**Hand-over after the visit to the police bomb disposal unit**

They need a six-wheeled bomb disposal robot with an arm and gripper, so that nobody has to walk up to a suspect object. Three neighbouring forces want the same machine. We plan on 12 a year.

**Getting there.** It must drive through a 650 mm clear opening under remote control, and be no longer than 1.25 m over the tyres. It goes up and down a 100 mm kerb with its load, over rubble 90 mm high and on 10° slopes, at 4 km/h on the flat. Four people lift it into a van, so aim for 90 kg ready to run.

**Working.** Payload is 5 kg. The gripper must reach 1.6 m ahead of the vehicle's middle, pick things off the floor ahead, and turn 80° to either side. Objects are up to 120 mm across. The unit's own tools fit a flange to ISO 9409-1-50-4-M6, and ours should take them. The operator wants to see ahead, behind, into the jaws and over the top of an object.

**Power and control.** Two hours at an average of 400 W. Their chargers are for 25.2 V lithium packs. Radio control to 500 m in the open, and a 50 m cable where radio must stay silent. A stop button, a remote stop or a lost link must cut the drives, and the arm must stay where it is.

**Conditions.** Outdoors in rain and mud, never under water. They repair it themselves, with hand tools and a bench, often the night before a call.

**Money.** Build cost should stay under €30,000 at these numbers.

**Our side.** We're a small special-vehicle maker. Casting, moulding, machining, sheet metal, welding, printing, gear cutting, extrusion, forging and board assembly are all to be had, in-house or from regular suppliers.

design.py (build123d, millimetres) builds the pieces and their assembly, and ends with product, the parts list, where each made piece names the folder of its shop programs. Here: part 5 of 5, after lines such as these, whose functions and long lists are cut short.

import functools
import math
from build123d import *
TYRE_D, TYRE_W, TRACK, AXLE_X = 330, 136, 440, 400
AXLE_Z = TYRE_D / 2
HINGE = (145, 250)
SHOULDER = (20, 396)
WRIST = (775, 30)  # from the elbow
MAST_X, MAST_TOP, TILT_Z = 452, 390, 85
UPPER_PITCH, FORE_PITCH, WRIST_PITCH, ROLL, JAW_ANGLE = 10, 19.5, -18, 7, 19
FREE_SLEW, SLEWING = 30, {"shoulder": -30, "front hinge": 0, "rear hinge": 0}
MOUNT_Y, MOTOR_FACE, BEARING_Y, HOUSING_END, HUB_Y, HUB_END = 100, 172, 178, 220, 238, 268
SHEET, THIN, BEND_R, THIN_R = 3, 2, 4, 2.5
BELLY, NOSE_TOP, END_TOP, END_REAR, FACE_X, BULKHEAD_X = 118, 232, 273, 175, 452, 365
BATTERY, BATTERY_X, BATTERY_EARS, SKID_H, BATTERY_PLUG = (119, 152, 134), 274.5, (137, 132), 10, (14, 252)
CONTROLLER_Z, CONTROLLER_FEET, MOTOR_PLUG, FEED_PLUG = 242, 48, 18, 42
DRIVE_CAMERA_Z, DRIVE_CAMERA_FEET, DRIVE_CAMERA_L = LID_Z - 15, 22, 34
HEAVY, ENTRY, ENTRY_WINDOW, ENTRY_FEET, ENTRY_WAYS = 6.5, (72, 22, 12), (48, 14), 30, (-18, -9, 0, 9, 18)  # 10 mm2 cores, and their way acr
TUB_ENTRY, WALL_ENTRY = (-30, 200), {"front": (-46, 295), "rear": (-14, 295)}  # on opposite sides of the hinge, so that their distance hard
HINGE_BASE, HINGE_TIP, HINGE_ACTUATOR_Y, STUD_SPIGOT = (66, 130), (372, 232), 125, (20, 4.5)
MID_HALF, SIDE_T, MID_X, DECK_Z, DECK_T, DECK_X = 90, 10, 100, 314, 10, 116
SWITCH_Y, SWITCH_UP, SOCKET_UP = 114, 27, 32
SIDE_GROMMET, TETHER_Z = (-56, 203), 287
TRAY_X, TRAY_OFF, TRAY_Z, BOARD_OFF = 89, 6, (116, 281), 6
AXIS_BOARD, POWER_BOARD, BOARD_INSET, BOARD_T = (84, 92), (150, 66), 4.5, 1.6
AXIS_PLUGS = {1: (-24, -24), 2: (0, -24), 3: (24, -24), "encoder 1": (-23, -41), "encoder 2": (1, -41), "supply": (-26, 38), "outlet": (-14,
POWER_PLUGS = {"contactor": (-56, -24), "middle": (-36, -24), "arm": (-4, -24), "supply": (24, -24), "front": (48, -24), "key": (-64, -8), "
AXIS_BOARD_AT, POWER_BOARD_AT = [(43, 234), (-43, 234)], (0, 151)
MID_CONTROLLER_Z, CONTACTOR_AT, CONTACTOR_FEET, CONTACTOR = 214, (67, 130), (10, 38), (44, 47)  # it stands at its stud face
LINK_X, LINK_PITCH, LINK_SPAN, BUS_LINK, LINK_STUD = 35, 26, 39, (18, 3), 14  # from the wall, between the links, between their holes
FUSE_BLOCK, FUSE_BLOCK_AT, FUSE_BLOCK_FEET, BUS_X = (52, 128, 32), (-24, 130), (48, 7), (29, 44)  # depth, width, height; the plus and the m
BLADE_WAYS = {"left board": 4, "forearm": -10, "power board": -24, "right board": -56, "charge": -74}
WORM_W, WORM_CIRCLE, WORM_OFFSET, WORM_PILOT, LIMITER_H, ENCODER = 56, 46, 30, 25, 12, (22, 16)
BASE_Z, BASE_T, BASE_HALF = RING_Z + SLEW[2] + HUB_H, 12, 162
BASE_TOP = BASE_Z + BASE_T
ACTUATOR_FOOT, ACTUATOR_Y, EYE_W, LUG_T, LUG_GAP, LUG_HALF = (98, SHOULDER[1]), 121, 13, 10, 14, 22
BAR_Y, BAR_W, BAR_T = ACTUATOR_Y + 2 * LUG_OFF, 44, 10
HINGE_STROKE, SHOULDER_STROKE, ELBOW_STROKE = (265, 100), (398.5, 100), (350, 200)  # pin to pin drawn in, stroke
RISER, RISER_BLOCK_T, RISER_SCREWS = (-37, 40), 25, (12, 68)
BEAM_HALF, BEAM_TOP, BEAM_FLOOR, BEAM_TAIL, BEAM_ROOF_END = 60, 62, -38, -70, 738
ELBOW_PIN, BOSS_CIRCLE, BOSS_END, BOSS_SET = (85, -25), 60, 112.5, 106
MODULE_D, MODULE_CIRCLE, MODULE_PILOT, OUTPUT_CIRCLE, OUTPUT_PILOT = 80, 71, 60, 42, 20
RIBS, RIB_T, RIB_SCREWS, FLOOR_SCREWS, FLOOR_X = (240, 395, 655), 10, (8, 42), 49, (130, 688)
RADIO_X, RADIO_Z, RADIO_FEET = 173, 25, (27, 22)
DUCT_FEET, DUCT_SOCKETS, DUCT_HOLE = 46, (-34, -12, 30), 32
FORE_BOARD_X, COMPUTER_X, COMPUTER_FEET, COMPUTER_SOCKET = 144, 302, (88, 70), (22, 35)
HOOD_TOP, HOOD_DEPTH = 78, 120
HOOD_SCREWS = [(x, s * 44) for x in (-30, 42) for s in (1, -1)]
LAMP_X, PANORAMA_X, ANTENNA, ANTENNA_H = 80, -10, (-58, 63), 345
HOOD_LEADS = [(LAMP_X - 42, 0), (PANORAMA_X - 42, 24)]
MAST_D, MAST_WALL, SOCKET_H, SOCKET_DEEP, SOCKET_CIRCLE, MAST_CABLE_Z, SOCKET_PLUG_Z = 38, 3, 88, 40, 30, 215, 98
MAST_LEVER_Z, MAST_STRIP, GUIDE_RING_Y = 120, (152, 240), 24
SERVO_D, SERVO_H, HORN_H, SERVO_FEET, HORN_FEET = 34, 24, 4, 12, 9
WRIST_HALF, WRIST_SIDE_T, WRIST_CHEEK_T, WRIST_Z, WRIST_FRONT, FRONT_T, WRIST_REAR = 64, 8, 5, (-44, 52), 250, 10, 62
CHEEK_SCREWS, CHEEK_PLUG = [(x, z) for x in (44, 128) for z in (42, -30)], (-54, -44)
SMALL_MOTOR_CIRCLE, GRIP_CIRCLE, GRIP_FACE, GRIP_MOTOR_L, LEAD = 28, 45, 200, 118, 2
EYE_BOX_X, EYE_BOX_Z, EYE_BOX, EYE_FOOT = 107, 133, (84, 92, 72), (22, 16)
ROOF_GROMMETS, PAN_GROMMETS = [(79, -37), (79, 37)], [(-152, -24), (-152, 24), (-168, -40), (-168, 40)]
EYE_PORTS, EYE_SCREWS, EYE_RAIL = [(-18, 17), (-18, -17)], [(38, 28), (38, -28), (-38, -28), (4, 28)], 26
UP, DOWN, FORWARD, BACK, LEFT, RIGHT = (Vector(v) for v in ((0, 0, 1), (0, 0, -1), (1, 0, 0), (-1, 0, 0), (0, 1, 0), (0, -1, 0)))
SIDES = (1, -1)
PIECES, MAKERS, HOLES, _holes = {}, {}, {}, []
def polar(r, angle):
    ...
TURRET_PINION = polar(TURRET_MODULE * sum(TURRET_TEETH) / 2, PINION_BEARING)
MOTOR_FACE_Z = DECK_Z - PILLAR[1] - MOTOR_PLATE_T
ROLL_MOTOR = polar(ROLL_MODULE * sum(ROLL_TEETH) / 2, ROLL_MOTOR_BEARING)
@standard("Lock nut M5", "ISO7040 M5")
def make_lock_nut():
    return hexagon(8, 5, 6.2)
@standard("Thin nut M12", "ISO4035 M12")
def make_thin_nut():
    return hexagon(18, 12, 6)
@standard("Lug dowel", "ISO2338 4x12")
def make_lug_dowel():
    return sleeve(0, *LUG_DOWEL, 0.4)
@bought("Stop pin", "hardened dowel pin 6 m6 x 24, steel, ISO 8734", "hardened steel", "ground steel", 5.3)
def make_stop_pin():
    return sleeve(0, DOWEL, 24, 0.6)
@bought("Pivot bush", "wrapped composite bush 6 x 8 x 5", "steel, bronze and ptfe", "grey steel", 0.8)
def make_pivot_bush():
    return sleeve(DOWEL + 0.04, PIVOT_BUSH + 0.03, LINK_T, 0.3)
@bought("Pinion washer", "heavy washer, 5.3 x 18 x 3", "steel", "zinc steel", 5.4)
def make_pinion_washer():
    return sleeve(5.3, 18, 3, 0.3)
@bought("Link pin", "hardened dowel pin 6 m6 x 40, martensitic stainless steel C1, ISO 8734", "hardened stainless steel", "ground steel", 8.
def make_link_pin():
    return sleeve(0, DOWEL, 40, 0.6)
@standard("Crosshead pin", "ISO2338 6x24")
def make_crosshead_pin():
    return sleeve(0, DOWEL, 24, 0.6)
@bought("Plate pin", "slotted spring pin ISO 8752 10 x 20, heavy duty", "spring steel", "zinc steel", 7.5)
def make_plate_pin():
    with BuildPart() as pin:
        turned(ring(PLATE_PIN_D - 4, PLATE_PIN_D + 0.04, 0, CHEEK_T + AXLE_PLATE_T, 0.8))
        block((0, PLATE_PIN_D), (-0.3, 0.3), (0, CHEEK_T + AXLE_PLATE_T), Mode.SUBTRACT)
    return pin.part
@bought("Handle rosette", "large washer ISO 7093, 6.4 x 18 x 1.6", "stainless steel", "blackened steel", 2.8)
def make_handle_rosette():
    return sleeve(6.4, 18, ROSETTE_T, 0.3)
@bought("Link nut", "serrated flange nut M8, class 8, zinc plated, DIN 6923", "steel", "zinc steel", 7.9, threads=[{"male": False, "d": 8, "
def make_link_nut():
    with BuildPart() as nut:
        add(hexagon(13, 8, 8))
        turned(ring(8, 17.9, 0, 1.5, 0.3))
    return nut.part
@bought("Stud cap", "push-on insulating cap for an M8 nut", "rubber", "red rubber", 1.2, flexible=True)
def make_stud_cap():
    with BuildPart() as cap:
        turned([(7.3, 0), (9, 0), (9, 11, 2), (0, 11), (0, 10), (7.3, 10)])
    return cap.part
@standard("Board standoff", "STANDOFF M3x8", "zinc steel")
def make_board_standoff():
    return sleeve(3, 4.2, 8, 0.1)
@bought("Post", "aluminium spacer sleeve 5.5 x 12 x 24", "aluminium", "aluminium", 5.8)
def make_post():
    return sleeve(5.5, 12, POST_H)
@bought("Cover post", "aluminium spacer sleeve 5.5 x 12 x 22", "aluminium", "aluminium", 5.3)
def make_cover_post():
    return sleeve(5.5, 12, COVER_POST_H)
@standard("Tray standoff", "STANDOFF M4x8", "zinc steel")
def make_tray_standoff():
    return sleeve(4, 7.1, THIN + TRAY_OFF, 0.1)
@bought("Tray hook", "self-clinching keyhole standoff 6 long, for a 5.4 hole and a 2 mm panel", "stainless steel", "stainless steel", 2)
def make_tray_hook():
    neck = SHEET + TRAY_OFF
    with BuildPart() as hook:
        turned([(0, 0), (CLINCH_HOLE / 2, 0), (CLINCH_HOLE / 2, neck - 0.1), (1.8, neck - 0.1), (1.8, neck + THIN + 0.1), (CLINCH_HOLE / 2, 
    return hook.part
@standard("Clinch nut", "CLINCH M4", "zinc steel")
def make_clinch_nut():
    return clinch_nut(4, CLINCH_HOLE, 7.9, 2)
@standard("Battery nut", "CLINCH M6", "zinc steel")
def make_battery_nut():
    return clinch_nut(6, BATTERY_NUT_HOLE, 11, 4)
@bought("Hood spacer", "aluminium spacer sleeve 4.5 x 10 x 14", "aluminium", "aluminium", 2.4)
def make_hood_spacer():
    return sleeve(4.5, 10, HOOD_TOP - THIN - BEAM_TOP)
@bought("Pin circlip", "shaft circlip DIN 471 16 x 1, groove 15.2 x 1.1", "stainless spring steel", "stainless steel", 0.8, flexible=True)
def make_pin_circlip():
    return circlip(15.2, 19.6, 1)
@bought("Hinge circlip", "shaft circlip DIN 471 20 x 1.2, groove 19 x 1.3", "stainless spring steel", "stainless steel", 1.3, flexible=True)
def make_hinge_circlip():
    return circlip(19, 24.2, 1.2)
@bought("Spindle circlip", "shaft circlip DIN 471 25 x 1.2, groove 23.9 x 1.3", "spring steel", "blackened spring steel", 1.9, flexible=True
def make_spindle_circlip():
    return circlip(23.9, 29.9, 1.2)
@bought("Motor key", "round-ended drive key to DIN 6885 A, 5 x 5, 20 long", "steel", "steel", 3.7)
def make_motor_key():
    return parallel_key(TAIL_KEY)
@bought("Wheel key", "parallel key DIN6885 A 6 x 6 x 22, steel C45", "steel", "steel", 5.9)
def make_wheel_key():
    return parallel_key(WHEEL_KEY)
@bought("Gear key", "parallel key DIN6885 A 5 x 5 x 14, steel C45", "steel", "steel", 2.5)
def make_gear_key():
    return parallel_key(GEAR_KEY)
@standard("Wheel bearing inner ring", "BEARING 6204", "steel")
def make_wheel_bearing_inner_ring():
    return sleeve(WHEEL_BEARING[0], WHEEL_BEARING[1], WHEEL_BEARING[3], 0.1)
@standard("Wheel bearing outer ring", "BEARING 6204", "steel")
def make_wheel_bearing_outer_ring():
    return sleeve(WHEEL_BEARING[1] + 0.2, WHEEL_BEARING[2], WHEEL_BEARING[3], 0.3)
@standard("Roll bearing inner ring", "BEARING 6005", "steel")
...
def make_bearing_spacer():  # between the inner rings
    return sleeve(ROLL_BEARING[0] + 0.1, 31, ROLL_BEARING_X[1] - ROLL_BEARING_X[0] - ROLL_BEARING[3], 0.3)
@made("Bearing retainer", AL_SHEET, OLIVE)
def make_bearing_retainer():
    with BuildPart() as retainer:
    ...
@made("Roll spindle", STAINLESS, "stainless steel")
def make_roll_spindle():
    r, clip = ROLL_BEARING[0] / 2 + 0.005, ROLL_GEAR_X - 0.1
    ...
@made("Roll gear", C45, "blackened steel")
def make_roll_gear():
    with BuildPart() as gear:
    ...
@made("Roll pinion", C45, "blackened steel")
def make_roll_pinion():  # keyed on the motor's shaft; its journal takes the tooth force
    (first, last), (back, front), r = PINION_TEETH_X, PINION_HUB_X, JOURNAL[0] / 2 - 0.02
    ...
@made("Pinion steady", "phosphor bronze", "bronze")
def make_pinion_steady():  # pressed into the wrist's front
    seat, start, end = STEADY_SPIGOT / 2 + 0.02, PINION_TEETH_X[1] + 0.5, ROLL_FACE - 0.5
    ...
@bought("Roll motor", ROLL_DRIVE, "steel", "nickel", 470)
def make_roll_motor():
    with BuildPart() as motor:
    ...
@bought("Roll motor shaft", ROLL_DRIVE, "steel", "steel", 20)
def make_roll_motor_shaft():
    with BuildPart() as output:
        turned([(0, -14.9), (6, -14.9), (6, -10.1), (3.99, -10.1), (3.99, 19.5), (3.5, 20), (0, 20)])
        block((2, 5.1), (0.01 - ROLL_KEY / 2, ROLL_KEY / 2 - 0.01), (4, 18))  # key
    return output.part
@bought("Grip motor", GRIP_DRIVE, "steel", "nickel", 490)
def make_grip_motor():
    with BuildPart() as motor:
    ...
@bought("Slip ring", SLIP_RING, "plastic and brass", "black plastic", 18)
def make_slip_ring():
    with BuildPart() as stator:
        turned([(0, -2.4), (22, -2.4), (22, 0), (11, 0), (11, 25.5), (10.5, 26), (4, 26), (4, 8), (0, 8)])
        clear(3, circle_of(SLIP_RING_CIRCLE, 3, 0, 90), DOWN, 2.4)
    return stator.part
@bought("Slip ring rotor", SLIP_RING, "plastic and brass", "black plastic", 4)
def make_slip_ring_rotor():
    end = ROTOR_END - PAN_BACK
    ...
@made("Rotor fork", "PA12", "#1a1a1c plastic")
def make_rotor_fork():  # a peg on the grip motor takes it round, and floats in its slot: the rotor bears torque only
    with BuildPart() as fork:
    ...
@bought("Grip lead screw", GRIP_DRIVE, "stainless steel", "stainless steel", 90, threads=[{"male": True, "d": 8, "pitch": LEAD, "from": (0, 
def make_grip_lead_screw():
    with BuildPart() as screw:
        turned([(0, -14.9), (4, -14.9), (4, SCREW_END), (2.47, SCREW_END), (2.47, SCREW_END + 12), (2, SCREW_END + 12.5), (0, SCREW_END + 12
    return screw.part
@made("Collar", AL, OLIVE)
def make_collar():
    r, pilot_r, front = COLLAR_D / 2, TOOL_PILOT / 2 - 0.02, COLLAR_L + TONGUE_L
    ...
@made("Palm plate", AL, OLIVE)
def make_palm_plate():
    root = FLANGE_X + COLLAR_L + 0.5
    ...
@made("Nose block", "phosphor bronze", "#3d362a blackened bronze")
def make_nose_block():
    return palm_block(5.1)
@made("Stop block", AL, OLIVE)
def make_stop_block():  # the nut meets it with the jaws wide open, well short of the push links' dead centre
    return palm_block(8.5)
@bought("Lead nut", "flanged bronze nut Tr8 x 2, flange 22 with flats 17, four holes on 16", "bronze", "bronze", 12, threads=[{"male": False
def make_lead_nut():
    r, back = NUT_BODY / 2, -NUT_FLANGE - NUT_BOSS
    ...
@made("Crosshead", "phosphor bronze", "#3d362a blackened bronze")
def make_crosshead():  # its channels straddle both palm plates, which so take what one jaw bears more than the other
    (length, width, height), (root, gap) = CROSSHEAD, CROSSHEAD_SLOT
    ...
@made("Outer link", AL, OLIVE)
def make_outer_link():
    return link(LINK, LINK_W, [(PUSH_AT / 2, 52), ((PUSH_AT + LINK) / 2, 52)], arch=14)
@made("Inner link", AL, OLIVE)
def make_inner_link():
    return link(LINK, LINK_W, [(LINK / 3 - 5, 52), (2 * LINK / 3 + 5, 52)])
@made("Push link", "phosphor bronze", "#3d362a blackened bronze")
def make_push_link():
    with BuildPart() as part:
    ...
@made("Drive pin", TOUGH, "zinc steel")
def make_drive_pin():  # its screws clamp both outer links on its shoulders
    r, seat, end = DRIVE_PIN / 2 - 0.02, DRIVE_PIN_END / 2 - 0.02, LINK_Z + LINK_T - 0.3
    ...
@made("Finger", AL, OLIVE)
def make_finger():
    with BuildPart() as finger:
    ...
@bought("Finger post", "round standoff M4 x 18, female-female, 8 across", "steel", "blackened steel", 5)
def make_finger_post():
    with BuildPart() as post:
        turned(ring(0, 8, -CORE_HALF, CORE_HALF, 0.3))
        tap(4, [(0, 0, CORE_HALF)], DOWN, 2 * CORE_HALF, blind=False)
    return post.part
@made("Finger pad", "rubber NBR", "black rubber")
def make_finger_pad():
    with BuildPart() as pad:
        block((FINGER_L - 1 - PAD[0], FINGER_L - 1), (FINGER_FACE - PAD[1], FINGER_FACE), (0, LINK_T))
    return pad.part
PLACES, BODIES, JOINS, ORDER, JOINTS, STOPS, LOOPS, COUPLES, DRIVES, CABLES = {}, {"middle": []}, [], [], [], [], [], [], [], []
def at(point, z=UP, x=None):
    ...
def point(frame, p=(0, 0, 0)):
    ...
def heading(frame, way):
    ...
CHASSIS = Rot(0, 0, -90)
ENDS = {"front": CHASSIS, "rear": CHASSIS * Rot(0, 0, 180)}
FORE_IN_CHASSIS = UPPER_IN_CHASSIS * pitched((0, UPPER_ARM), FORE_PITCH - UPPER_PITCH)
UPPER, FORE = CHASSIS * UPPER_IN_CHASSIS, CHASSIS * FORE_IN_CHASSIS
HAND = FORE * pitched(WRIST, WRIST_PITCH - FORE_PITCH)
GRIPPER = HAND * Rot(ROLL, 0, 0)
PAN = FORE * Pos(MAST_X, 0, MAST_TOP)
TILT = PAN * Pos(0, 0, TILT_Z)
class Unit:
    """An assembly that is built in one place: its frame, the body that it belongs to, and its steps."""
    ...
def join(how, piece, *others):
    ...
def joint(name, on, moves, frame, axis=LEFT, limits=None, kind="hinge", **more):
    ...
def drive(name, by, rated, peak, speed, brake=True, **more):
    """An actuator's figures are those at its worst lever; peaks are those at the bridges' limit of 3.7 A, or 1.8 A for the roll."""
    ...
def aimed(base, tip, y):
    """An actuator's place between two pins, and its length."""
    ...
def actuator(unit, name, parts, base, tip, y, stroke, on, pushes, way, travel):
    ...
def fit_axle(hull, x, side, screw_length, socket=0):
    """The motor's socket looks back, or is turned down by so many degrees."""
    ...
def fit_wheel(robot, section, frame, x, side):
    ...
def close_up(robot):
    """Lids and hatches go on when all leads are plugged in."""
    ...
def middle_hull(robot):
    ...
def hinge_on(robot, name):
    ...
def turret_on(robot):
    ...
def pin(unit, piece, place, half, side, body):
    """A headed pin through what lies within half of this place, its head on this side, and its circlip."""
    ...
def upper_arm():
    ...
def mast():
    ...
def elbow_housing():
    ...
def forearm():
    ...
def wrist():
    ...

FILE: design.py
def arm_on(robot):
    grip, elbow = LUG_GAP / 2 + LUG_T, FORE_IN_CHASSIS.position
    robot.take(upper_arm(), UP, 60)
    for s in SIDES:
        pin(robot, "Lug pin", (SHOULDER[0], s * BAR_Y, SHOULDER[1]), grip, s, "turret")
    pushed = point(FORE_IN_CHASSIS, (ELBOW_PIN[0], 0, ELBOW_PIN[1]))[::2]
    for s, side in zip(SIDES, ("left", "right")):
        shoulder = actuator(robot, f"{side} shoulder", ["Shoulder actuator", "Shoulder actuator foot", "Shoulder actuator rod"], ACTUATOR_FOOT, (elbow.X, elbow.Z), s * ACTUATOR_Y, SHOULDER_STROKE, "turret", "upper arm", FORWARD, 80)
        pin(robot, "Lug pin", (ACTUATOR_FOOT[0], s * ACTUATOR_Y, ACTUATOR_FOOT[1]), grip, -s, "turret")
    by = actuator(robot, "elbow", ["Elbow actuator", "Elbow actuator motor", "Elbow actuator switch box", "Elbow actuator rod"], ACTUATOR_FOOT, pushed, 0, ELBOW_STROKE, "turret", "forearm", FORWARD, 80)
    pin(robot, "Lug pin", (ACTUATOR_FOOT[0], 0, ACTUATOR_FOOT[1]), grip, 1, "turret")
    arm = robot.seen_from(FORE, "forearm")
    arm.take(forearm(), UP, 120)
    arm.put("Elbow shaft", at((0, 0, 0), LEFT), LEFT, 310, "upper arm")
    for s in SIDES:
        arm.put("Shaft cap", at((0, s * (BAR_Y + BAR_T / 2), 0), LEFT * s), LEFT * s, 20, "upper arm")
        arm.screws("sunk", 8, 20, [(0, s * (BAR_Y + BAR_T / 2 + 8), 0)], RIGHT * s, "upper arm")
    pin(arm, "Elbow pin", (ELBOW_PIN[0], 0, ELBOW_PIN[1]), BEAM_HALF, 1, "forearm")
    arm.put_all("Hood spacer", [Pos(x, y, BEAM_TOP) for x, y in HOOD_SCREWS], UP, 20)
    arm.take(elbow_housing(), UP, 130)
    arm.screws("button", 4, 25, [(x, y, HOOD_TOP) for x, y in HOOD_SCREWS], DOWN)
    tube = arm.put("Mast tube", Pos(MAST_X, 0, MAST_FOOT), UP, 50)
    join("press", tube, arm.put("Cable bush", at((MAST_X - MAST_D / 2, 0, MAST_CABLE_Z), BACK), BACK, 15))
    join("glue", tube, arm.put("Mast strip", Pos(MAST_X, 0, 0), LEFT, 15))
    arm.put("Mast lever", at((MAST_X, -MAST_D / 2, MAST_LEVER_Z), RIGHT, UP), RIGHT, 15)
    arm.take(mast(), UP, 30)
    for s in SIDES:
        arm.screws("button", 3, 8, [(MAST_X + s * r, 0, z) for r, z in zip((22, MAST_D / 2), MAST_CROSS)], BACK * s)
    hand = robot.seen_from(HAND, "wrist")
    out = WRIST_HALF + WRIST_CHEEK_T
    hand.put("Right wrist cheek", Pos(0, WRIST_CHEEK_T / 2 - out, 0), RIGHT, 20)
    hand.screws("sunk", 5, 12, about_wrist(OUTPUT_CIRCLE, -out), LEFT)
    hand.take(wrist(), FORWARD, 180)
    hand.put("Wrist shaft", at((0, WRIST_HALF, 0), LEFT), LEFT, 20)
    hand.put("Left wrist cheek", Pos(0, out - WRIST_CHEEK_T / 2, 0), LEFT, 20)
    for s in SIDES:
        hand.screws("sunk", 5, 12, [(x, s * out, z) for x, z in CHEEK_SCREWS], RIGHT * s)
        hand.screws("button", 4, 6, [(CHEEK_PLUG[0], s * out, CHEEK_PLUG[1])], RIGHT * s)  # it only blanks its hole
    hand.put("Wrist washer", at((0, out, 0), LEFT), LEFT, 10)
    hand.screws("button", 6, 14, [(0, out + 1.6, 0)], RIGHT, black=True)
    joint("shoulder", "turret", "upper arm", UPPER, LEFT, [-35, 45])
    joint("elbow", "upper arm", "forearm", FORE, LEFT, [-55, 25])  # with the shoulder right forward the actuator ends at 6, the fingers on the floor
    drive("shoulder", shoulder, 310, 360, 5)  # both actuators push, kept in step by their potentiometers; one is named
    drive("elbow", by, 205, 205, 4, **{"with": "shoulder"})  # its actuator stands on the turret


def build_robot():
    robot = Unit("robot", CHASSIS, "middle")
    middle_hull(robot)
    for name in ENDS:
        hinge_on(robot, name)
    for s in SIDES:  # only now, with the heavy cores on their studs and the middle controller plugged in
        fit_axle(robot, 0, s, 16, socket=90)
    turret_on(robot)
    arm_on(robot)
    close_up(robot)
    wheels = [fit_wheel(robot, section, frame, x, s) for section, frame, x in (("front", ENDS["front"], AXLE_X), ("middle", CHASSIS, 0), ("rear", ENDS["rear"], AXLE_X)) for s in SIDES]
    ORDER.extend(robot.steps)
    return wheels


# ================================================================ cables
def cable(d, *legs, finish="black rubber"):
    """Each leg is a body, a frame and points in it; a point may name the way that the cable runs there."""
    stops = [(body, Vector(point(frame, p[:3])), p[3:] and Vector(heading(frame, p[3]))) for body, frame, *points in legs for p in points]
    through = []
    for k, (body, here, way) in enumerate(stops):
        if not isinstance(way, Vector):
            way = (here - stops[k - 1][1]).normalized() + (stops[k + 1][1] - here).normalized()
        through.append([body, tuple(here), tuple(way.normalized())])
    CABLES.append({"d": d, "finish": finish, "through": through})


def plug(body, board, place, way):
    """The leg that ends in a board's plug (DOWN) or starts from it (UP)."""
    return body, board, (*place, BOARD_T + 8, way)


def on_tray(y, z):
    return CHASSIS * at((TRAY_X - BOARD_OFF, y, z), BACK, RIGHT)


def power_plug(name, way):
    return plug("middle", on_tray(*POWER_BOARD_AT), POWER_PLUGS[name], way)


def axis_plug(board, name, way):
    return plug("middle", on_tray(*AXIS_BOARD_AT[board]), AXIS_PLUGS[name], way)


def fore_plug(name, way):
    return plug("forearm", FORE * at((FORE_BOARD_X, 0, BEAM_TOP - 8), DOWN, FORWARD), AXIS_PLUGS[name], way)


def hull(*points):
    return "middle", CHASSIS, *points


def beam(*points):
    return "forearm", FORE, *points


def across_hinge(name, way):
    """From the middle hull into an end section, gripped at both walls; its S passes behind the hinge shaft, and only opens and shuts as the hinge moves."""
    (y0, z0), (y1, z1), frame = WALL_ENTRY[name], TUB_ENTRY, ENDS[name]
    wall = [(MID_X - SHEET, y0 + way, z0, FORWARD), (MID_X + ENTRY[2], y0 + way, z0, FORWARD), (HINGE[0] - 13, y0 + way, z0 - 20, DOWN), (HINGE[0] - 23, y1 + way, z1 + 25, DOWN)]
    return ("middle", frame, *wall), (name, frame, (END_REAR - ENTRY[2], y1 + way, z1, FORWARD), (END_REAR + SHEET, y1 + way, z1, FORWARD))


def on_fuse_block(x, y, z, way):
    return SHEET - MID_X + x, FUSE_BLOCK_AT[0] + y, FUSE_BLOCK_AT[1] + z, way


def stud(name, pole, way=UP):
    x, y, z = bus_stud(name, pole)
    return on_fuse_block(x, y, z + (8 if way == UP else 4.5), way)


def blade(name):
    return on_fuse_block(FUSE_BLOCK[0] + 4, BLADE_WAYS[name] - FUSE_BLOCK_AT[0], -8, FORWARD)


def section_cables(name, starts):
    """Pack, feed and data leads from these starts in the middle hull, and the leads within an end section."""
    frame, (y, z), (plug_y, plug_z) = ENDS[name], TUB_ENTRY, BATTERY_PLUG
    behind, ahead, floor = END_REAR + 25, BULKHEAD_X - SHEET - 11, BELLY + SHEET + 4
    to_pack = lambda way, high: [(behind, y + way, z + 22, UP), (behind, y + way + 30, high, LEFT), (behind, plug_y, high, LEFT)]
    under_pack = lambda way, to: [(behind, y + way, z - 22, DOWN), (behind, y + way, floor + 22, DOWN), (behind + 22, y + way, floor, FORWARD), (ahead - 21, to, floor, FORWARD), (ahead, to, floor + 21, UP), (ahead, to, CONTROLLER_Z - 48, UP)]
    ends = [to_pack(ENTRY_WAYS[0], plug_z + 4.5), to_pack(ENTRY_WAYS[1], plug_z - 4.5)] + [under_pack(way, to) for way, to in zip(ENTRY_WAYS[2:], (-FEED_PLUG, FEED_PLUG - 4, FEED_PLUG + 4))]
    for start, way, end in zip(starts, ENTRY_WAYS, ends):
        cable(HEAVY, *start, *across_hinge(name, way), (name, frame, *end))
    cable(3, (name, frame, (END_REAR + 8, y, z + 3, FORWARD), (behind + 8, y + 10, z + 24, UP), (behind + 9, plug_y, plug_z, LEFT)))  # branch of the data lead, to the pack's remote on
    cable(3, (name, frame, (ahead - 2, -FEED_PLUG, CONTROLLER_Z + 8, UP), (ahead - 2, 9 - FEED_PLUG, DRIVE_CAMERA_Z, LEFT), (ahead - 2, -10, DRIVE_CAMERA_Z, LEFT), (ahead + 8, 0, DRIVE_CAMERA_Z, FORWARD), (BULKHEAD_X + 6, 0, DRIVE_CAMERA_Z, FORWARD)))
    for d, side in wheel_leads():
        cable(d, (name, frame, (AXLE_X - 33, side, AXLE_Z, BACK), (ahead, side, AXLE_Z + 16, UP), (ahead, side, CONTROLLER_Z - 48, UP)))


def wheel_leads():
    """Three phases and the lead of brake and encoder, side by side, for both wheels."""
    return [(d, s * (MOTOR_PLUG + y)) for s in SIDES for d, y in ((4, 7), (4, 2.5), (4, -2), (5, -7))]

def hull_cables():
    (gx, gz), plugs, low = SIDE_GROMMET, SHEET - MID_X + 11, MID_CONTROLLER_Z - 48
    section_cables("front", [[hull(stud("front pack", 0), (-61, -65, 183), (-26, -68, 227), (49, -65, 283))], [hull(stud("front pack", 1), (-44, -63, 194), (-11, -60, 241), (47, -56, 283))], [power_plug("front", UP), hull((50, -48, 140), (38, -48, 214), (59, -47, 277))],
                             [hull(stud("front feed", 0), (-42, -40, 203), (6, -37, 254), (59, -37, 287))], [hull(stud("front feed", 1), (-44, -47, 188), (7, -34, 247), (51, -29, 282))]])
    section_cables("rear", [[hull(stud("rear pack", 0), (-67, 34, 180), (-65, 33, 274))], [hull(stud("rear pack", 1), (-53, 29, 234), (-70, 24, 282))], [power_plug("rear", UP), hull((55, 26, 149), (18, 21, 188), (-46, 16, 231), (-79, 14, 288))],
                            [hull(stud("rear feed", 0), (-63, -19, 211), (-69, 1, 278))], [hull(stud("rear feed", 1), (-54, -19, 207), (-65, -7, 276))]])
    for d, y in wheel_leads():
        cable(d, hull((-6, y, AXLE_Z - 29, BACK), (-48, y, low - 13, BACK), (plugs + 16, y, low - 16, BACK), (plugs, y, low, UP)))
    for pole, way in enumerate((LEFT, Vector(-0.6, 1, 0))):
        cable(HEAVY, hull(stud("middle feed", pole, way), (plugs - 3.5 + 7 * pole, -FEED_PLUG, low + 6, UP)))
    cable(6, hull(blade("left board"), (18, 23, 133), (39, 40, 158), (47, 66, 257)), axis_plug(0, "supply", DOWN))
    cable(6, hull(blade("right board"), (19, -43, 132), (38, -32, 158), (41, -18, 252)), axis_plug(1, "supply", DOWN))
    cable(6, hull(blade("power board"), (9, -24, 124)), power_plug("supply", DOWN))
    cable(4, power_plug("middle", UP), hull((59, 36, 132), (19, 36, 197), (-12, 37, 200), (-70, 41, 150), (plugs, FEED_PLUG, low, UP)))
    cable(5, power_plug("contactor", UP), hull((7, 63, 126), (SHEET - MID_X + LINK_X + CONTACTOR[0] / 2, CONTACTOR_AT[0], CONTACTOR_AT[1] + 4, BACK)))
    cable(5, power_plug("axes", UP), hull((42, -60, 165), (33, -63, 243)), axis_plug(1, "next", DOWN))
    cable(5, axis_plug(1, "bus", UP), hull((45, -29, 272), (44, 4, 272)), axis_plug(0, "next", DOWN))
    cable(5, hull((TURRET_PINION[0] + WORM_OFFSET + 21, 62, MOTOR_FACE_Z - WORM_W / 2, FORWARD), (12, 53, 248), (37, -14, 221), (55, -37, 212)), axis_plug(1, 2, DOWN))
    cable(3.5, hull((TURRET_PINION[0] + ENCODER[0] / 2, TURRET_PINION[1], MOTOR_FACE_Z - WORM_W - LIMITER_H - ENCODER[1] / 2, FORWARD), (-15, -46, 203), (33, -31, 198)), axis_plug(1, "encoder 1", DOWN))

    def from_fender(end, y, up, depth):
        slope = on_fender(end, y, up)
        return *slope.offset(-depth).origin, -slope.z_dir

    side = lambda s, way: [(s * gx + way, s * (MOUNT_Y + 2), gz, RIGHT * s), (s * gx + way, s * (MID_HALF - 2), gz, RIGHT * s)]
    for name, way, inside in (("front", TRIPLE_WAYS[2], [hull((-27, 58, 208)), axis_plug(0, 1, DOWN)]), ("rear", TWIN_WAYS[1], [axis_plug(1, 3, DOWN)])):
        case = ENDS[name] * aimed(HINGE_BASE, HINGE_TIP, HINGE_ACTUATOR_Y)[0]
        cable(5, (f"{name} hinge case", case, (-52, 0, 24, DOWN)), ("middle", ENDS[name], (46, 128, 192), (8, 130, 214), (-32, 126, 207), *side(1, way)), *inside)
    cable(5, hull(from_fender(1, SWITCH_Y, SWITCH_UP, 28), (90, 116, 272), (-16, 141, 223), (-47, 126, 208), *side(1, TRIPLE_WAYS[1]), (-38, 59, 204), (18, 54, 198), (58, 63, 148)), power_plug("key", DOWN))
    cable(5, hull(from_fender(-1, SWITCH_Y, SWITCH_UP, 30), (-67, 124, 216), *side(1, TRIPLE_WAYS[0]), (-43, 55, 205), (19, 48, 198), (53, 50, 151)), power_plug("stop", DOWN))
    cable(5, hull(from_fender(1, -SWITCH_Y, SWITCH_UP, 16), (69, -128, 219), *side(-1, TWIN_WAYS[1]), (56, -69, 192), (34, -67, 146), (9, -71, 128), (*blade("charge")[:3], BACK)))
    cable(4, hull(from_fender(1, 0, SOCKET_UP, 11), (MID_X + 2, 0, TETHER_Z, BACK), (MID_X - 5, 0, TETHER_Z, BACK), (64, -1, 273), (38, -11, 213), (47, -28, 157)), power_plug("tether", DOWN))


def through_turret(name):
    x, y, _ = TURRET_LEADS[name]
    return "turret", CHASSIS, (x, y, BASE_Z - 10, UP), (x, y, BASE_TOP, UP)


def arm_cables():
    elbow = FORE_IN_CHASSIS.position
    pushed = point(FORE_IN_CHASSIS, (ELBOW_PIN[0], 0, ELBOW_PIN[1]))[::2]
    shoulder = (elbow.X, elbow.Z)
    for name, s, start, below, over, tip in (("left shoulder", 1, axis_plug(0, 2, UP), hull((40, 38, 226), (18, 23, 280)), [(22, 34, 402), (53, 76, 425)], shoulder),
                                             ("right shoulder", -1, axis_plug(0, 3, UP), hull((42, 14, 224), (17, -3, 276)), [(28, -31, 398), (51, -66, 418)], shoulder),
                                             ("elbow", 0, axis_plug(1, 1, UP), hull((45, -16, 223), (25, -8, 266)), [(42, 1, 416)], pushed)):
        case = CHASSIS * aimed(ACTUATOR_FOOT, tip, s * ACTUATOR_Y)[0]
        socket = (-14, -14 * s, 35, Vector(1, s, 0)) if s else (-22, 0, 35, FORWARD)
        cable(6, start, below, (*through_turret(name), *over), (f"{name} case", case, socket))
        if s:  # position sensor leads
            lead = [(-21, -6 * s, 270, RIGHT * s), (-12, -23 * s, 240), (2, -27 * s, 160), (4, -26 * s, 90), (15, -35 * s, 56), (18, -29 * s, 37), (12, -15 * s, 33, Vector(-1, 1.4 * s, 0))]
        else:
            lead = [(29, -8, 242, DOWN), (27, -12, 170), (28, -14, 90), (38, -14, 54), (35, -10, 37), (22, -8, 34, BACK)]
        cable(3, (f"{name} case", case, *lead), finish="#a58a62 plastic")
    riser = lambda side: ("upper arm", UPPER, *[(RISER[0], RISER[1] + side, z, UP) for z in (RISER_FOOT - 22, MEMBER_FOOT + 150)], (RISER[0] - 6, RISER[1] + side - 4, 420))
    back, front = COMPUTER_X - 38, COMPUTER_X + 38
    cable(9, power_plug("arm", UP), hull((34, 0, 158), (13, 5, 265)), through_turret("signals"), riser(3.2), beam((-28, 38, 4), (1, 33, 23), (121, 16, 37), (164, 16, 37), (back - 6, *COMPUTER_SOCKET, FORWARD)))
    cable(6, hull(blade("forearm"), (7, -9, 128), (28, -8, 152), (33, -7, 191)), through_turret("forearm"), riser(-4.8), beam((-21, 28, 9), (3, 17, 22), (88, -23, 11), (110, -34, 23)), fore_plug("supply", DOWN))

    cable(5, fore_plug("bus", UP), beam((166, -35, 16), (back, -14, 32, FORWARD)))
    for s in SIDES:
        cable(5, beam((back, s * 34, 32, BACK), (RADIO_X + 4, s * 38, RADIO_Z - 2), (RADIO_X - 20, s * BEAM_HALF, RADIO_Z, LEFT * s)))
        cable(4, beam((RADIO_X - 55, s * 74, RADIO_Z + 16, BACK), (20, s * 82, 56), (-30, s * 78, 64), (ANTENNA[0] + 5, s * (ANTENNA[1] + 3), 69, Vector(-2, -s, 0))))
    for (x, y), start in zip(HOOD_LEADS, ((LAMP_X - 20, 0, HOOD_TOP + 30, BACK), (PANORAMA_X - 34, 14, HOOD_TOP + 50, Vector(-1, 1, -0.6)))):
        cable(4, beam(start, (x, y, HOOD_TOP + 4, DOWN), (x, y, BEAM_TOP - 4, DOWN), (x + 26, y / 3, 42 - x / 3, FORWARD) if x > 0 else (x + 18, y - 6, 43), (FORE_BOARD_X, y / 3, 26, FORWARD), (back, y / 3, 30, FORWARD)))
    socket_x, socket_z, hole = RADIO_X + 55, BEAM_TOP + 10, DUCT_HOLE_X
    for y, way in zip(DUCT_SOCKETS, DUCT_WAYS):
        cable(3.5, beam((back, way, 42, BACK), (hole + 14, way, 42, BACK), (hole, way, BEAM_TOP - 5, UP), (hole, way, BEAM_TOP, UP), (socket_x - 9, y, socket_z + 3, Vector(1, y / 25, -0.1))))
    for y, s, high in ((DUCT_SOCKETS[1], -1, 150), (DUCT_SOCKETS[2], 1, 190)):
        mast = [(MAST_X - 50, s * 8, MAST_CABLE_Z - 6), (MAST_X - MAST_D / 2 + 3, s * 2.2, MAST_CABLE_Z, FORWARD), (MAST_X + s * 2.2, 0, MAST_CABLE_Z + 18, UP), (MAST_X + s * 2.2, 0, MAST_TOP, UP)]
        cable(4, beam((socket_x + 24, y, socket_z, FORWARD), (300, y, socket_z + 32), (355, y * 0.7, high), *mast))
    cable(3, ("pan", PAN, (0, -SERVO_D / 2, 17, RIGHT), (0, TILT_BACK + 20, 17, RIGHT), (0, TILT_BACK + 8, 32, UP), (0, TILT_BACK + 8, TILT_Z - SERVO_D / 2, UP)))
    cable(3, ("tilt", TILT, (0, TILT_FACE, 0, LEFT), (0, -18, 0, LEFT)))

    def under_wrist(grommet, y):
        """Out of the forearm and into the wrist's pan, in a loop that is long enough for the whole pitch."""
        x, side = PAN_GROMMETS[grommet]
        return beam((706, y, -36)), ("wrist", HAND, (-18, y, -87)), ("wrist", HAND * UNDERSIDE.location, (x - 30, side, -27), (x, side, -5, UP), (x, side, 1, UP))

    module = lambda y: (WRIST[0] - MODULE_D / 2 - 6, y, WRIST[1], FORWARD)
    cable(5, fore_plug("outlet", UP), beam((159, -34, 4), (395, -10, 8), (655, -9, 26), module(-9)))
    cable(5, fore_plug("next", UP), beam((202, -17, 4), (395, 6, 14), (655, 9, 26), module(9)))
    cable(5, fore_plug(1, UP), beam((140, 9, 8), (372, -10, 1), (624, -24, 6)), *under_wrist(0, -28), ("wrist", HAND, (95, ROLL_MOTOR[0], ROLL_MOTOR[1] - 17, UP)))
    cable(5, fore_plug(2, UP), beam((155, 19, 26), (392, 28, 12), (642, 27, -17)), *under_wrist(1, 28), ("wrist", HAND, (PAN_BACK + 18, *polar(11, -60), Vector(0, *polar(1, 120)))))
    for n in (1, 2):  # the encoder's cores leave the motor's lead behind its plug
        (x, y), (to_x, to_y) = AXIS_PLUGS[n], AXIS_PLUGS[f"encoder {n}"]
        cable(2.5, fore_plug(n, UP), beam((FORE_BOARD_X + (x + to_x) / 2, -(y + to_y) / 2, 35, LEFT)), fore_plug(f"encoder {n}", DOWN))
    cable(4, ("roll", GRIPPER, (PAN_BACK + 10, 0, 0, FORWARD), (GRIP_FACE - GRIP_MOTOR_L + 12, 0, 0, FORWARD)))  # from the slip ring's rotor
    rear, inner = EYE_BOX_X - EYE_BOX[0] / 2 - 14, EYE_BOX_X + EYE_BOX[0] / 2 + SHEET - 26
    for k, (s, y, (x, side), (py, pz)) in enumerate(zip((-1, 1), (-14, 22), ROOF_GROMMETS, EYE_PORTS)):
        rise = [(60, -38, 5), (60, -38, 25)] * (s < 0) + [(x, side, WRIST_Z[1] - 1, UP), (x, side, WRIST_Z[1] + 6, UP), (rear - 6, (side + y) / 2 + s * 6, 88), (rear - 22, y + s * 4, EYE_BOX_Z - 18, UP)]
        port = [(rear - 3, y, EYE_BOX_Z, FORWARD), (rear + 8, y, EYE_BOX_Z, FORWARD), (inner, py, EYE_BOX_Z + pz, FORWARD)]
        cable(4, beam((front, s * 30, 38, FORWARD), (RIBS[1], s * 32, 32, FORWARD), (RIBS[2], s * 37, -2)), *under_wrist(k + 2, s * 42), ("wrist", HAND, *rise, *port))


# Rails; every lead is fused at its source, and every return ends on the negative bus bar
#   25.2 V live, 2 x 20 Ah: each pack has its BMS and a 60 A fuse, and two 10 mm2 cores to the fuse block's live bus. The key switch's second pole works the
#     packs' remote on, so that with the key out no lead is live. Blade fuses: logic 5 A, charge socket 10 A (about 4 hours, with the key on).
#   25.2 V switched, 200 A contactor, two 54 mm2 copper links: three 50 A MIDI fuses and 10 mm2 pairs to the wheel controllers (2 x 25 A each);
#     three 15 A blade fuses and 2 x 1.5 mm2 to the axis boards (11 A peak each); 5 A to the power board, which pre-charges this bus through 22 ohms.
#   25.2 V logic, 5 A: live bus, power board, key switch; it feeds the computer, the lamp, the converters, the axis boards' controllers and sensors
#     and the contactor's coil, 3.3 A in all. It stays on through a stop, so every axis keeps its reading.
#   12 V, 3 x 2 A: three converters on the power board; one for the cameras and the gripper light (11 W), one for the radios (16 W), one for the head servos (10 W peak).
#   5 V, 1 A: a converter on each axis board, for the SSI encoders.
# Drives and sensors
#   Wheel motors: the controller of their section, by three 4 mm2 phases and a 5 mm lead for brake and encoder.
#   Front hinge and both shoulders: left axis board, which stops both shoulders if one lags or trips. Elbow, turret, rear hinge: right axis board.
#     Wrist roll and grip, each with its brake: forearm axis board. The slip ring gives the grip four ways for its motor, six for its encoder and two for its brake. Each bridge reports its current; each actuator's lead also carries its potentiometer.
#   Absolute encoders, six cores each: the turret's to the right axis board's first SSI port, those of roll and grip to the two ports of the forearm axis board.
#   Wrist pitch: its own driver and brake, fed from the forearm axis board's outlet and second bus plug.
#   Head servos and zoom camera: computer, arm sockets, mast cables, the servos' slip rings. The third arm socket is free for a tool.
#   Lamp, panoramic camera, radios: computer. Gripper camera and light: computer, by the loops under the wrist.
#   The 9 mm signal lead runs from the power board to the computer's socket: logic, the 12 V rails, CAN, enable, run, tether and both driving cameras.
#   Stop: a watchdog on the power board feeds both contacts of the stop button for as long as the computer pulses the run line. One contact feeds the contactor's coil
#     and the pre-charge; the other the enable line, whose loss shuts all bridges, sets the wheel controllers' safe torque off and lets all brakes close.
#     Button, remote stop, lost link and a hung computer thus all isolate the drives. The contactor's mirror contact tells a weld.
# Ties and ring lugs are left out
def lay_cables():
    hull_cables()
    arm_cables()

def copies(piece):
    return [place * MAKERS[piece]() for place in PLACES[piece]]


if __name__ == "__main__":
    WHEELS = build_robot()
    lay_cables()
    assembly = Compound(children=[
        *copies("Lock nut M5"),  # Lock nut M5
        *copies("Thin nut M12"),  # Thin nut M12
        *copies("Lug dowel"),  # Lug dowel
        *copies("Stop pin"),  # Stop pin
        *copies("Pivot bush"),  # Pivot bush
        *copies("Pinion washer"),  # Pinion washer
        *copies("Link pin"),  # Link pin
        *copies("Crosshead pin"),  # Crosshead pin
        *copies("Plate pin"),  # Plate pin
        *copies("Handle rosette"),  # Handle rosette
        *copies("Link nut"),  # Link nut
        *copies("Stud cap"),  # Stud cap
        *copies("Board standoff"),  # Board standoff
        *copies("Post"),  # Post
        *copies("Cover post"),  # Cover post
        *copies("Tray standoff"),  # Tray standoff
        *copies("Tray hook"),  # Tray hook
        *copies("Clinch nut"),  # Clinch nut
        *copies("Battery nut"),  # Battery nut
        *copies("Hood spacer"),  # Hood spacer
        *copies("Pin circlip"),  # Pin circlip
        *copies("Hinge circlip"),  # Hinge circlip
        *copies("Spindle circlip"),  # Spindle circlip
        *copies("Motor key"),  # Motor key
        *copies("Wheel key"),  # Wheel key
        *copies("Gear key"),  # Gear key
        *copies("Wheel bearing inner ring"),  # Wheel bearing inner ring
        *copies("Wheel bearing outer ring"),  # Wheel bearing outer ring
        *copies("Roll bearing inner ring"),  # Roll bearing inner ring
        *copies("Roll bearing outer ring"),  # Roll bearing outer ring
        *copies("Axle seal"),  # Axle seal
        *copies("Hull grommet"),  # Hull grommet
        *copies("Duct grommet"),  # Duct grommet
        *copies("Side grommet"),  # Side grommet
        *copies("Twin side grommet"),  # Twin side grommet
        *copies("Cable entry"),  # Cable entry
        *copies("Cable bush"),  # Cable bush
        *copies("Sheet grommet"),  # Sheet grommet
        *copies("Motor lead grommet"),  # Motor lead grommet
        *copies("Tyre"),  # Tyre
        *copies("Rim"),  # Rim
        *copies("Hub cap"),  # Hub cap
        *copies("Wheel motor"),  # Wheel motor
        *copies("Wheel motor output"),  # Wheel motor output
        *copies("Axle housing"),  # Axle housing
        *copies("Seal cover"),  # Seal cover
        *copies("Axle"),  # Axle
        *copies("Seal sleeve"),  # Seal sleeve
        *copies("Cheek"),  # Cheek
        *copies("Axle plate"),  # Axle plate
        *copies("End tub"),  # End tub
        *copies("Bulkhead"),  # Bulkhead
        *copies("Cross bar"),  # Cross bar
        *copies("Face cover"),  # Face cover
        *copies("Lid"),  # Lid
        *copies("Lid gasket"),  # Lid gasket
        *copies("Handle"),  # Handle
        *copies("Driving camera shell"),  # Driving camera shell
        *copies("Bullet camera"),  # Bullet camera
        *copies("Battery"),  # Battery
        *copies("Wheel controller"),  # Wheel controller
        *copies("Hinge shaft"),  # Hinge shaft
        *copies("Shaft bush"),  # Shaft bush
        *copies("Shaft cap"),  # Shaft cap
        *copies("Actuator stud"),  # Actuator stud
        *copies("Hinge actuator"),  # Hinge actuator
        *copies("Hinge actuator rod"),  # Hinge actuator rod
        *copies("Shoulder actuator"),  # Shoulder actuator
        *copies("Shoulder actuator foot"),  # Shoulder actuator foot
        *copies("Shoulder actuator rod"),  # Shoulder actuator rod
        *copies("Elbow actuator"),  # Elbow actuator
        *copies("Elbow actuator motor"),  # Elbow actuator motor
        *copies("Elbow actuator switch box"),  # Elbow actuator switch box
        *copies("Elbow actuator rod"),  # Elbow actuator rod
        *copies("Side plate"),  # Side plate
        *copies("Side hatch"),  # Side hatch
        *copies("Side hatch gasket"),  # Side hatch gasket
        *copies("Wall seal"),  # Wall seal
        *copies("Tray wall"),  # Tray wall
        *copies("Belly hatch"),  # Belly hatch
        *copies("Hatch gasket"),  # Hatch gasket
        *copies("Middle wall"),  # Middle wall
        *copies("Board tray"),  # Board tray
        *copies("Axis board"),  # Axis board
        *copies("Power board"),  # Power board
        *copies("Contactor"),  # Contactor
        *copies("Bus link"),  # Bus link
        *copies("Fuse block"),  # Fuse block
        *copies("Negative bus bar"),  # Negative bus bar
        *copies("Deck"),  # Deck
        *copies("Fender"),  # Fender
        *copies("Panel nut"),  # Panel nut
        *copies("Key switch"),  # Key switch
        *copies("Charge socket"),  # Charge socket
        *copies("Tether socket"),  # Tether socket
        *copies("Stop button"),  # Stop button
        *copies("Turret bearing outer ring"),  # Turret bearing outer ring
        *copies("Turret bearing inner ring"),  # Turret bearing inner ring
        *copies("Turret gear"),  # Turret gear
        *copies("Turret pinion"),  # Turret pinion
        *copies("Turret motor"),  # Turret motor
        *copies("Turret encoder"),  # Turret encoder
        *copies("Turret motor shaft"),  # Turret motor shaft
        *copies("Motor plate"),  # Motor plate
        *copies("Motor pillar"),  # Motor pillar
        *copies("Turret cover"),  # Turret cover
        *copies("Turret hub"),  # Turret hub
        *copies("Turret seal"),  # Turret seal
        *copies("Turret cable seal"),  # Turret cable seal
        *copies("Arm base"),  # Arm base
        *copies("Elbow clevis"),  # Elbow clevis
        *copies("Left shoulder clevis"),  # Left shoulder clevis
        *copies("Right shoulder clevis"),  # Right shoulder clevis
        *copies("Lug pin"),  # Lug pin
        *copies("Arm bar"),  # Arm bar
        *copies("Shoulder bush"),  # Shoulder bush
        *copies("Cross member"),  # Cross member
        *copies("Riser block"),  # Riser block
        *copies("Riser tube"),  # Riser tube
        *copies("Harness sleeve"),  # Harness sleeve
        *copies("Junction box"),  # Junction box
        *copies("Elbow shaft"),  # Elbow shaft
        *copies("Elbow spacer"),  # Elbow spacer
        *copies("Forearm beam"),  # Forearm beam
        *copies("Mast doubler"),  # Mast doubler
        *copies("Forearm rib"),  # Forearm rib
        *copies("Forearm floor"),  # Forearm floor
        *copies("Stay"),  # Stay
        *copies("Elbow tube"),  # Elbow tube
        *copies("Elbow boss"),  # Elbow boss
        *copies("Elbow pin"),  # Elbow pin
        *copies("Pin spacer"),  # Pin spacer
        *copies("Rail"),  # Rail
        *copies("Tool cradle"),  # Tool cradle
        *copies("Cable guide"),  # Cable guide
        *copies("Guide ring"),  # Guide ring
        *copies("Computer"),  # Computer
        *copies("Radio"),  # Radio
        *copies("Cable cover"),  # Cable cover
        *copies("Socket nut"),  # Socket nut
        *copies("Arm socket"),  # Arm socket
        *copies("Elbow housing"),  # Elbow housing
        *copies("Hood clamp"),  # Hood clamp
        *copies("Lamp"),  # Lamp
        *copies("Lamp reflector"),  # Lamp reflector
        *copies("Lamp glass"),  # Lamp glass
        *copies("Panoramic camera"),  # Panoramic camera
        *copies("Antenna base"),  # Antenna base
        *copies("Antenna"),  # Antenna
        *copies("Mast socket"),  # Mast socket
        *copies("Mast tube"),  # Mast tube
        *copies("Mast lever"),  # Mast lever
        *copies("Mast strip"),  # Mast strip
        *copies("Mast plug"),  # Mast plug
        *copies("Head servo"),  # Head servo
        *copies("Head servo horn"),  # Head servo horn
        *copies("Head bracket"),  # Head bracket
        *copies("Head shell"),  # Head shell
        *copies("Head window"),  # Head window
        *copies("Zoom camera"),  # Zoom camera
        *copies("Wrist motor"),  # Wrist motor
        *copies("Wrist motor output"),  # Wrist motor output
        *copies("Left nose plate"),  # Left nose plate
        *copies("Right nose plate"),  # Right nose plate
        *copies("Wrist shaft"),  # Wrist shaft
        *copies("Wrist washer"),  # Wrist washer
        *copies("Left wrist cheek"),  # Left wrist cheek
        *copies("Right wrist cheek"),  # Right wrist cheek
        *copies("Wrist side"),  # Wrist side
        *copies("Wrist window"),  # Wrist window
        *copies("Wrist front"),  # Wrist front
        *copies("Roll motor plate"),  # Roll motor plate
        *copies("Wrist roof"),  # Wrist roof
        *copies("Wrist pan"),  # Wrist pan
        *copies("Pan frame"),  # Pan frame
        *copies("Wrist camera shell"),  # Wrist camera shell
        *copies("Wrist camera face"),  # Wrist camera face
        *copies("Gripper camera"),  # Gripper camera
        *copies("Gripper light"),  # Gripper light
        *copies("Camera rail"),  # Camera rail
        *copies("Roll housing"),  # Roll housing
        *copies("Bearing spacer"),  # Bearing spacer
        *copies("Bearing retainer"),  # Bearing retainer
        *copies("Roll spindle"),  # Roll spindle
        *copies("Roll gear"),  # Roll gear
        *copies("Roll pinion"),  # Roll pinion
        *copies("Pinion steady"),  # Pinion steady
        *copies("Roll motor"),  # Roll motor
        *copies("Roll motor shaft"),  # Roll motor shaft
        *copies("Grip motor"),  # Grip motor
        *copies("Slip ring"),  # Slip ring
        *copies("Slip ring rotor"),  # Slip ring rotor
        *copies("Rotor fork"),  # Rotor fork
        *copies("Grip lead screw"),  # Grip lead screw
        *copies("Collar"),  # Collar
        *copies("Palm plate"),  # Palm plate
        *copies("Nose block"),  # Nose block
        *copies("Stop block"),  # Stop block
        *copies("Lead nut"),  # Lead nut
        *copies("Crosshead"),  # Crosshead
        *copies("Outer link"),  # Outer link
        *copies("Inner link"),  # Inner link
        *copies("Push link"),  # Push link
        *copies("Drive pin"),  # Drive pin
        *copies("Finger"),  # Finger
        *copies("Finger post"),  # Finger post
        *copies("Finger pad"),  # Finger pad
        *copies("Button screw M3x10 thread lock"),  # Button screw M3x10 thread lock
        *copies("Button screw M3x12 thread lock"),  # Button screw M3x12 thread lock
        *copies("Button screw M3x16 thread lock"),  # Button screw M3x16 thread lock
        *copies("Button screw M3x8 thread lock"),  # Button screw M3x8 thread lock
        *copies("Button screw M4x10 thread lock"),  # Button screw M4x10 thread lock
        *copies("Button screw M4x12 thread lock"),  # Button screw M4x12 thread lock
        *copies("Button screw M4x16 thread lock"),  # Button screw M4x16 thread lock
        *copies("Button screw M4x25 thread lock"),  # Button screw M4x25 thread lock
        *copies("Button screw M4x40 thread lock"),  # Button screw M4x40 thread lock
        *copies("Button screw M4x6 thread lock"),  # Button screw M4x6 thread lock
        *copies("Button screw M5x10 thread lock"),  # Button screw M5x10 thread lock
        *copies("Button screw M5x12 thread lock"),  # Button screw M5x12 thread lock
        *copies("Button screw M5x16 thread lock"),  # Button screw M5x16 thread lock
        *copies("Button screw M5x20 thread lock"),  # Button screw M5x20 thread lock
        *copies("Button screw M5x35 thread lock"),  # Button screw M5x35 thread lock
        *copies("Button screw M5x40 thread lock"),  # Button screw M5x40 thread lock
        *copies("Button screw M5x8 thread lock"),  # Button screw M5x8 thread lock
        *copies("Button screw M6x12 thread lock"),  # Button screw M6x12 thread lock
        *copies("Button screw M6x14 thread lock, black"),  # Button screw M6x14 thread lock, black
        *copies("Button screw M8x25 thread lock"),  # Button screw M8x25 thread lock
        *copies("Cap screw M3x10 thread lock"),  # Cap screw M3x10 thread lock
        *copies("Cap screw M3x6 thread lock"),  # Cap screw M3x6 thread lock
        *copies("Cap screw M5x12 thread lock"),  # Cap screw M5x12 thread lock
        *copies("Cap screw M5x16 thread lock"),  # Cap screw M5x16 thread lock
        *copies("Cap screw M5x25 thread lock"),  # Cap screw M5x25 thread lock
        *copies("Cap screw M5x35 thread lock"),  # Cap screw M5x35 thread lock
        *copies("Cap screw M5x65 thread lock"),  # Cap screw M5x65 thread lock
        *copies("Cap screw M6x12 thread lock"),  # Cap screw M6x12 thread lock
        *copies("Cap screw M6x16 thread lock"),  # Cap screw M6x16 thread lock
        *copies("Cap screw M6x20 thread lock"),  # Cap screw M6x20 thread lock
        *copies("Cap screw M6x25 thread lock"),  # Cap screw M6x25 thread lock
        *copies("Cap screw M6x30 thread lock"),  # Cap screw M6x30 thread lock
        *copies("Cap screw M6x35 thread lock"),  # Cap screw M6x35 thread lock
        *copies("Set screw M3x10 thread lock"),  # Set screw M3x10 thread lock
        *copies("Set screw M4x8 thread lock"),  # Set screw M4x8 thread lock
        *copies("Set screw M5x6 thread lock"),  # Set screw M5x6 thread lock
        *copies("Sunk screw M12x20 thread lock"),  # Sunk screw M12x20 thread lock
        *copies("Sunk screw M3x12 thread lock"),  # Sunk screw M3x12 thread lock
        *copies("Sunk screw M4x16 thread lock"),  # Sunk screw M4x16 thread lock
        *copies("Sunk screw M4x20 thread lock"),  # Sunk screw M4x20 thread lock
        *copies("Sunk screw M5x12 thread lock"),  # Sunk screw M5x12 thread lock
        *copies("Sunk screw M5x16 thread lock"),  # Sunk screw M5x16 thread lock
        *copies("Sunk screw M8x20 thread lock"),  # Sunk screw M8x20 thread lock
        *copies("Sunk screw M8x35 thread lock"),  # Sunk screw M8x35 thread lock
        *copies("Tapping screw 2.9x6.5"),  # Tapping screw 2.9x6.5
        *copies("Tapping screw 2.9x9.5"),  # Tapping screw 2.9x9.5
    ])
    product = {
        "name": "Six-wheeled bomb disposal robot",
        "yearly": 12,
        "pieces": PIECES, "bodies": BODIES, "joins": JOINS, "joints": JOINTS, "stops": STOPS, "loops": LOOPS, "couples": COUPLES, "drives": DRIVES, "cables": CABLES, "order": ORDER,
        "rolls": {"along": [0, -1, 0], "wheels": WHEELS},
        "tools": [{"on": "Palm plate-1", "at": point(GRIPPER, (575, 0, 0)), "payload_kg": 5}],
        "spec": {"grams": 90000, "volts": 25.2, "watts": 400, "run_hours": 2, "use": "vehicle, outdoor"},
        "show": [
            {"move": {"roll": 450, "mast pan": 50, "mast tilt": 15}, "seconds": 1},
            {"move": {"turret": -FREE_SLEW / 2, "shoulder": 22, "elbow": -12, "wrist pitch": 45, "wrist roll": -ROLL, "mast pan": 0}, "seconds": 1.1},
            {"move": {"grip": 23}, "seconds": 0.6},
            {"move": {"turret": 0, **SLEWING, "elbow": -15, "wrist pitch": 55, "wrist roll": 90, "mast tilt": 35}, "seconds": 1.1},
            {"move": {"turret": 90}, "seconds": 1},
            {"move": {"turret": 0}, "seconds": 0.9},
            {"move": {"roll": 0, "front hinge": -12, "rear hinge": -15}, "seconds": 0.9},
            {"move": {"front hinge": 0, "rear hinge": 0, "shoulder": 0, "elbow": 0, "wrist pitch": 0, "wrist roll": 0, "grip": 0, "mast tilt": 0}, "seconds": 0.8},
        ],
    }
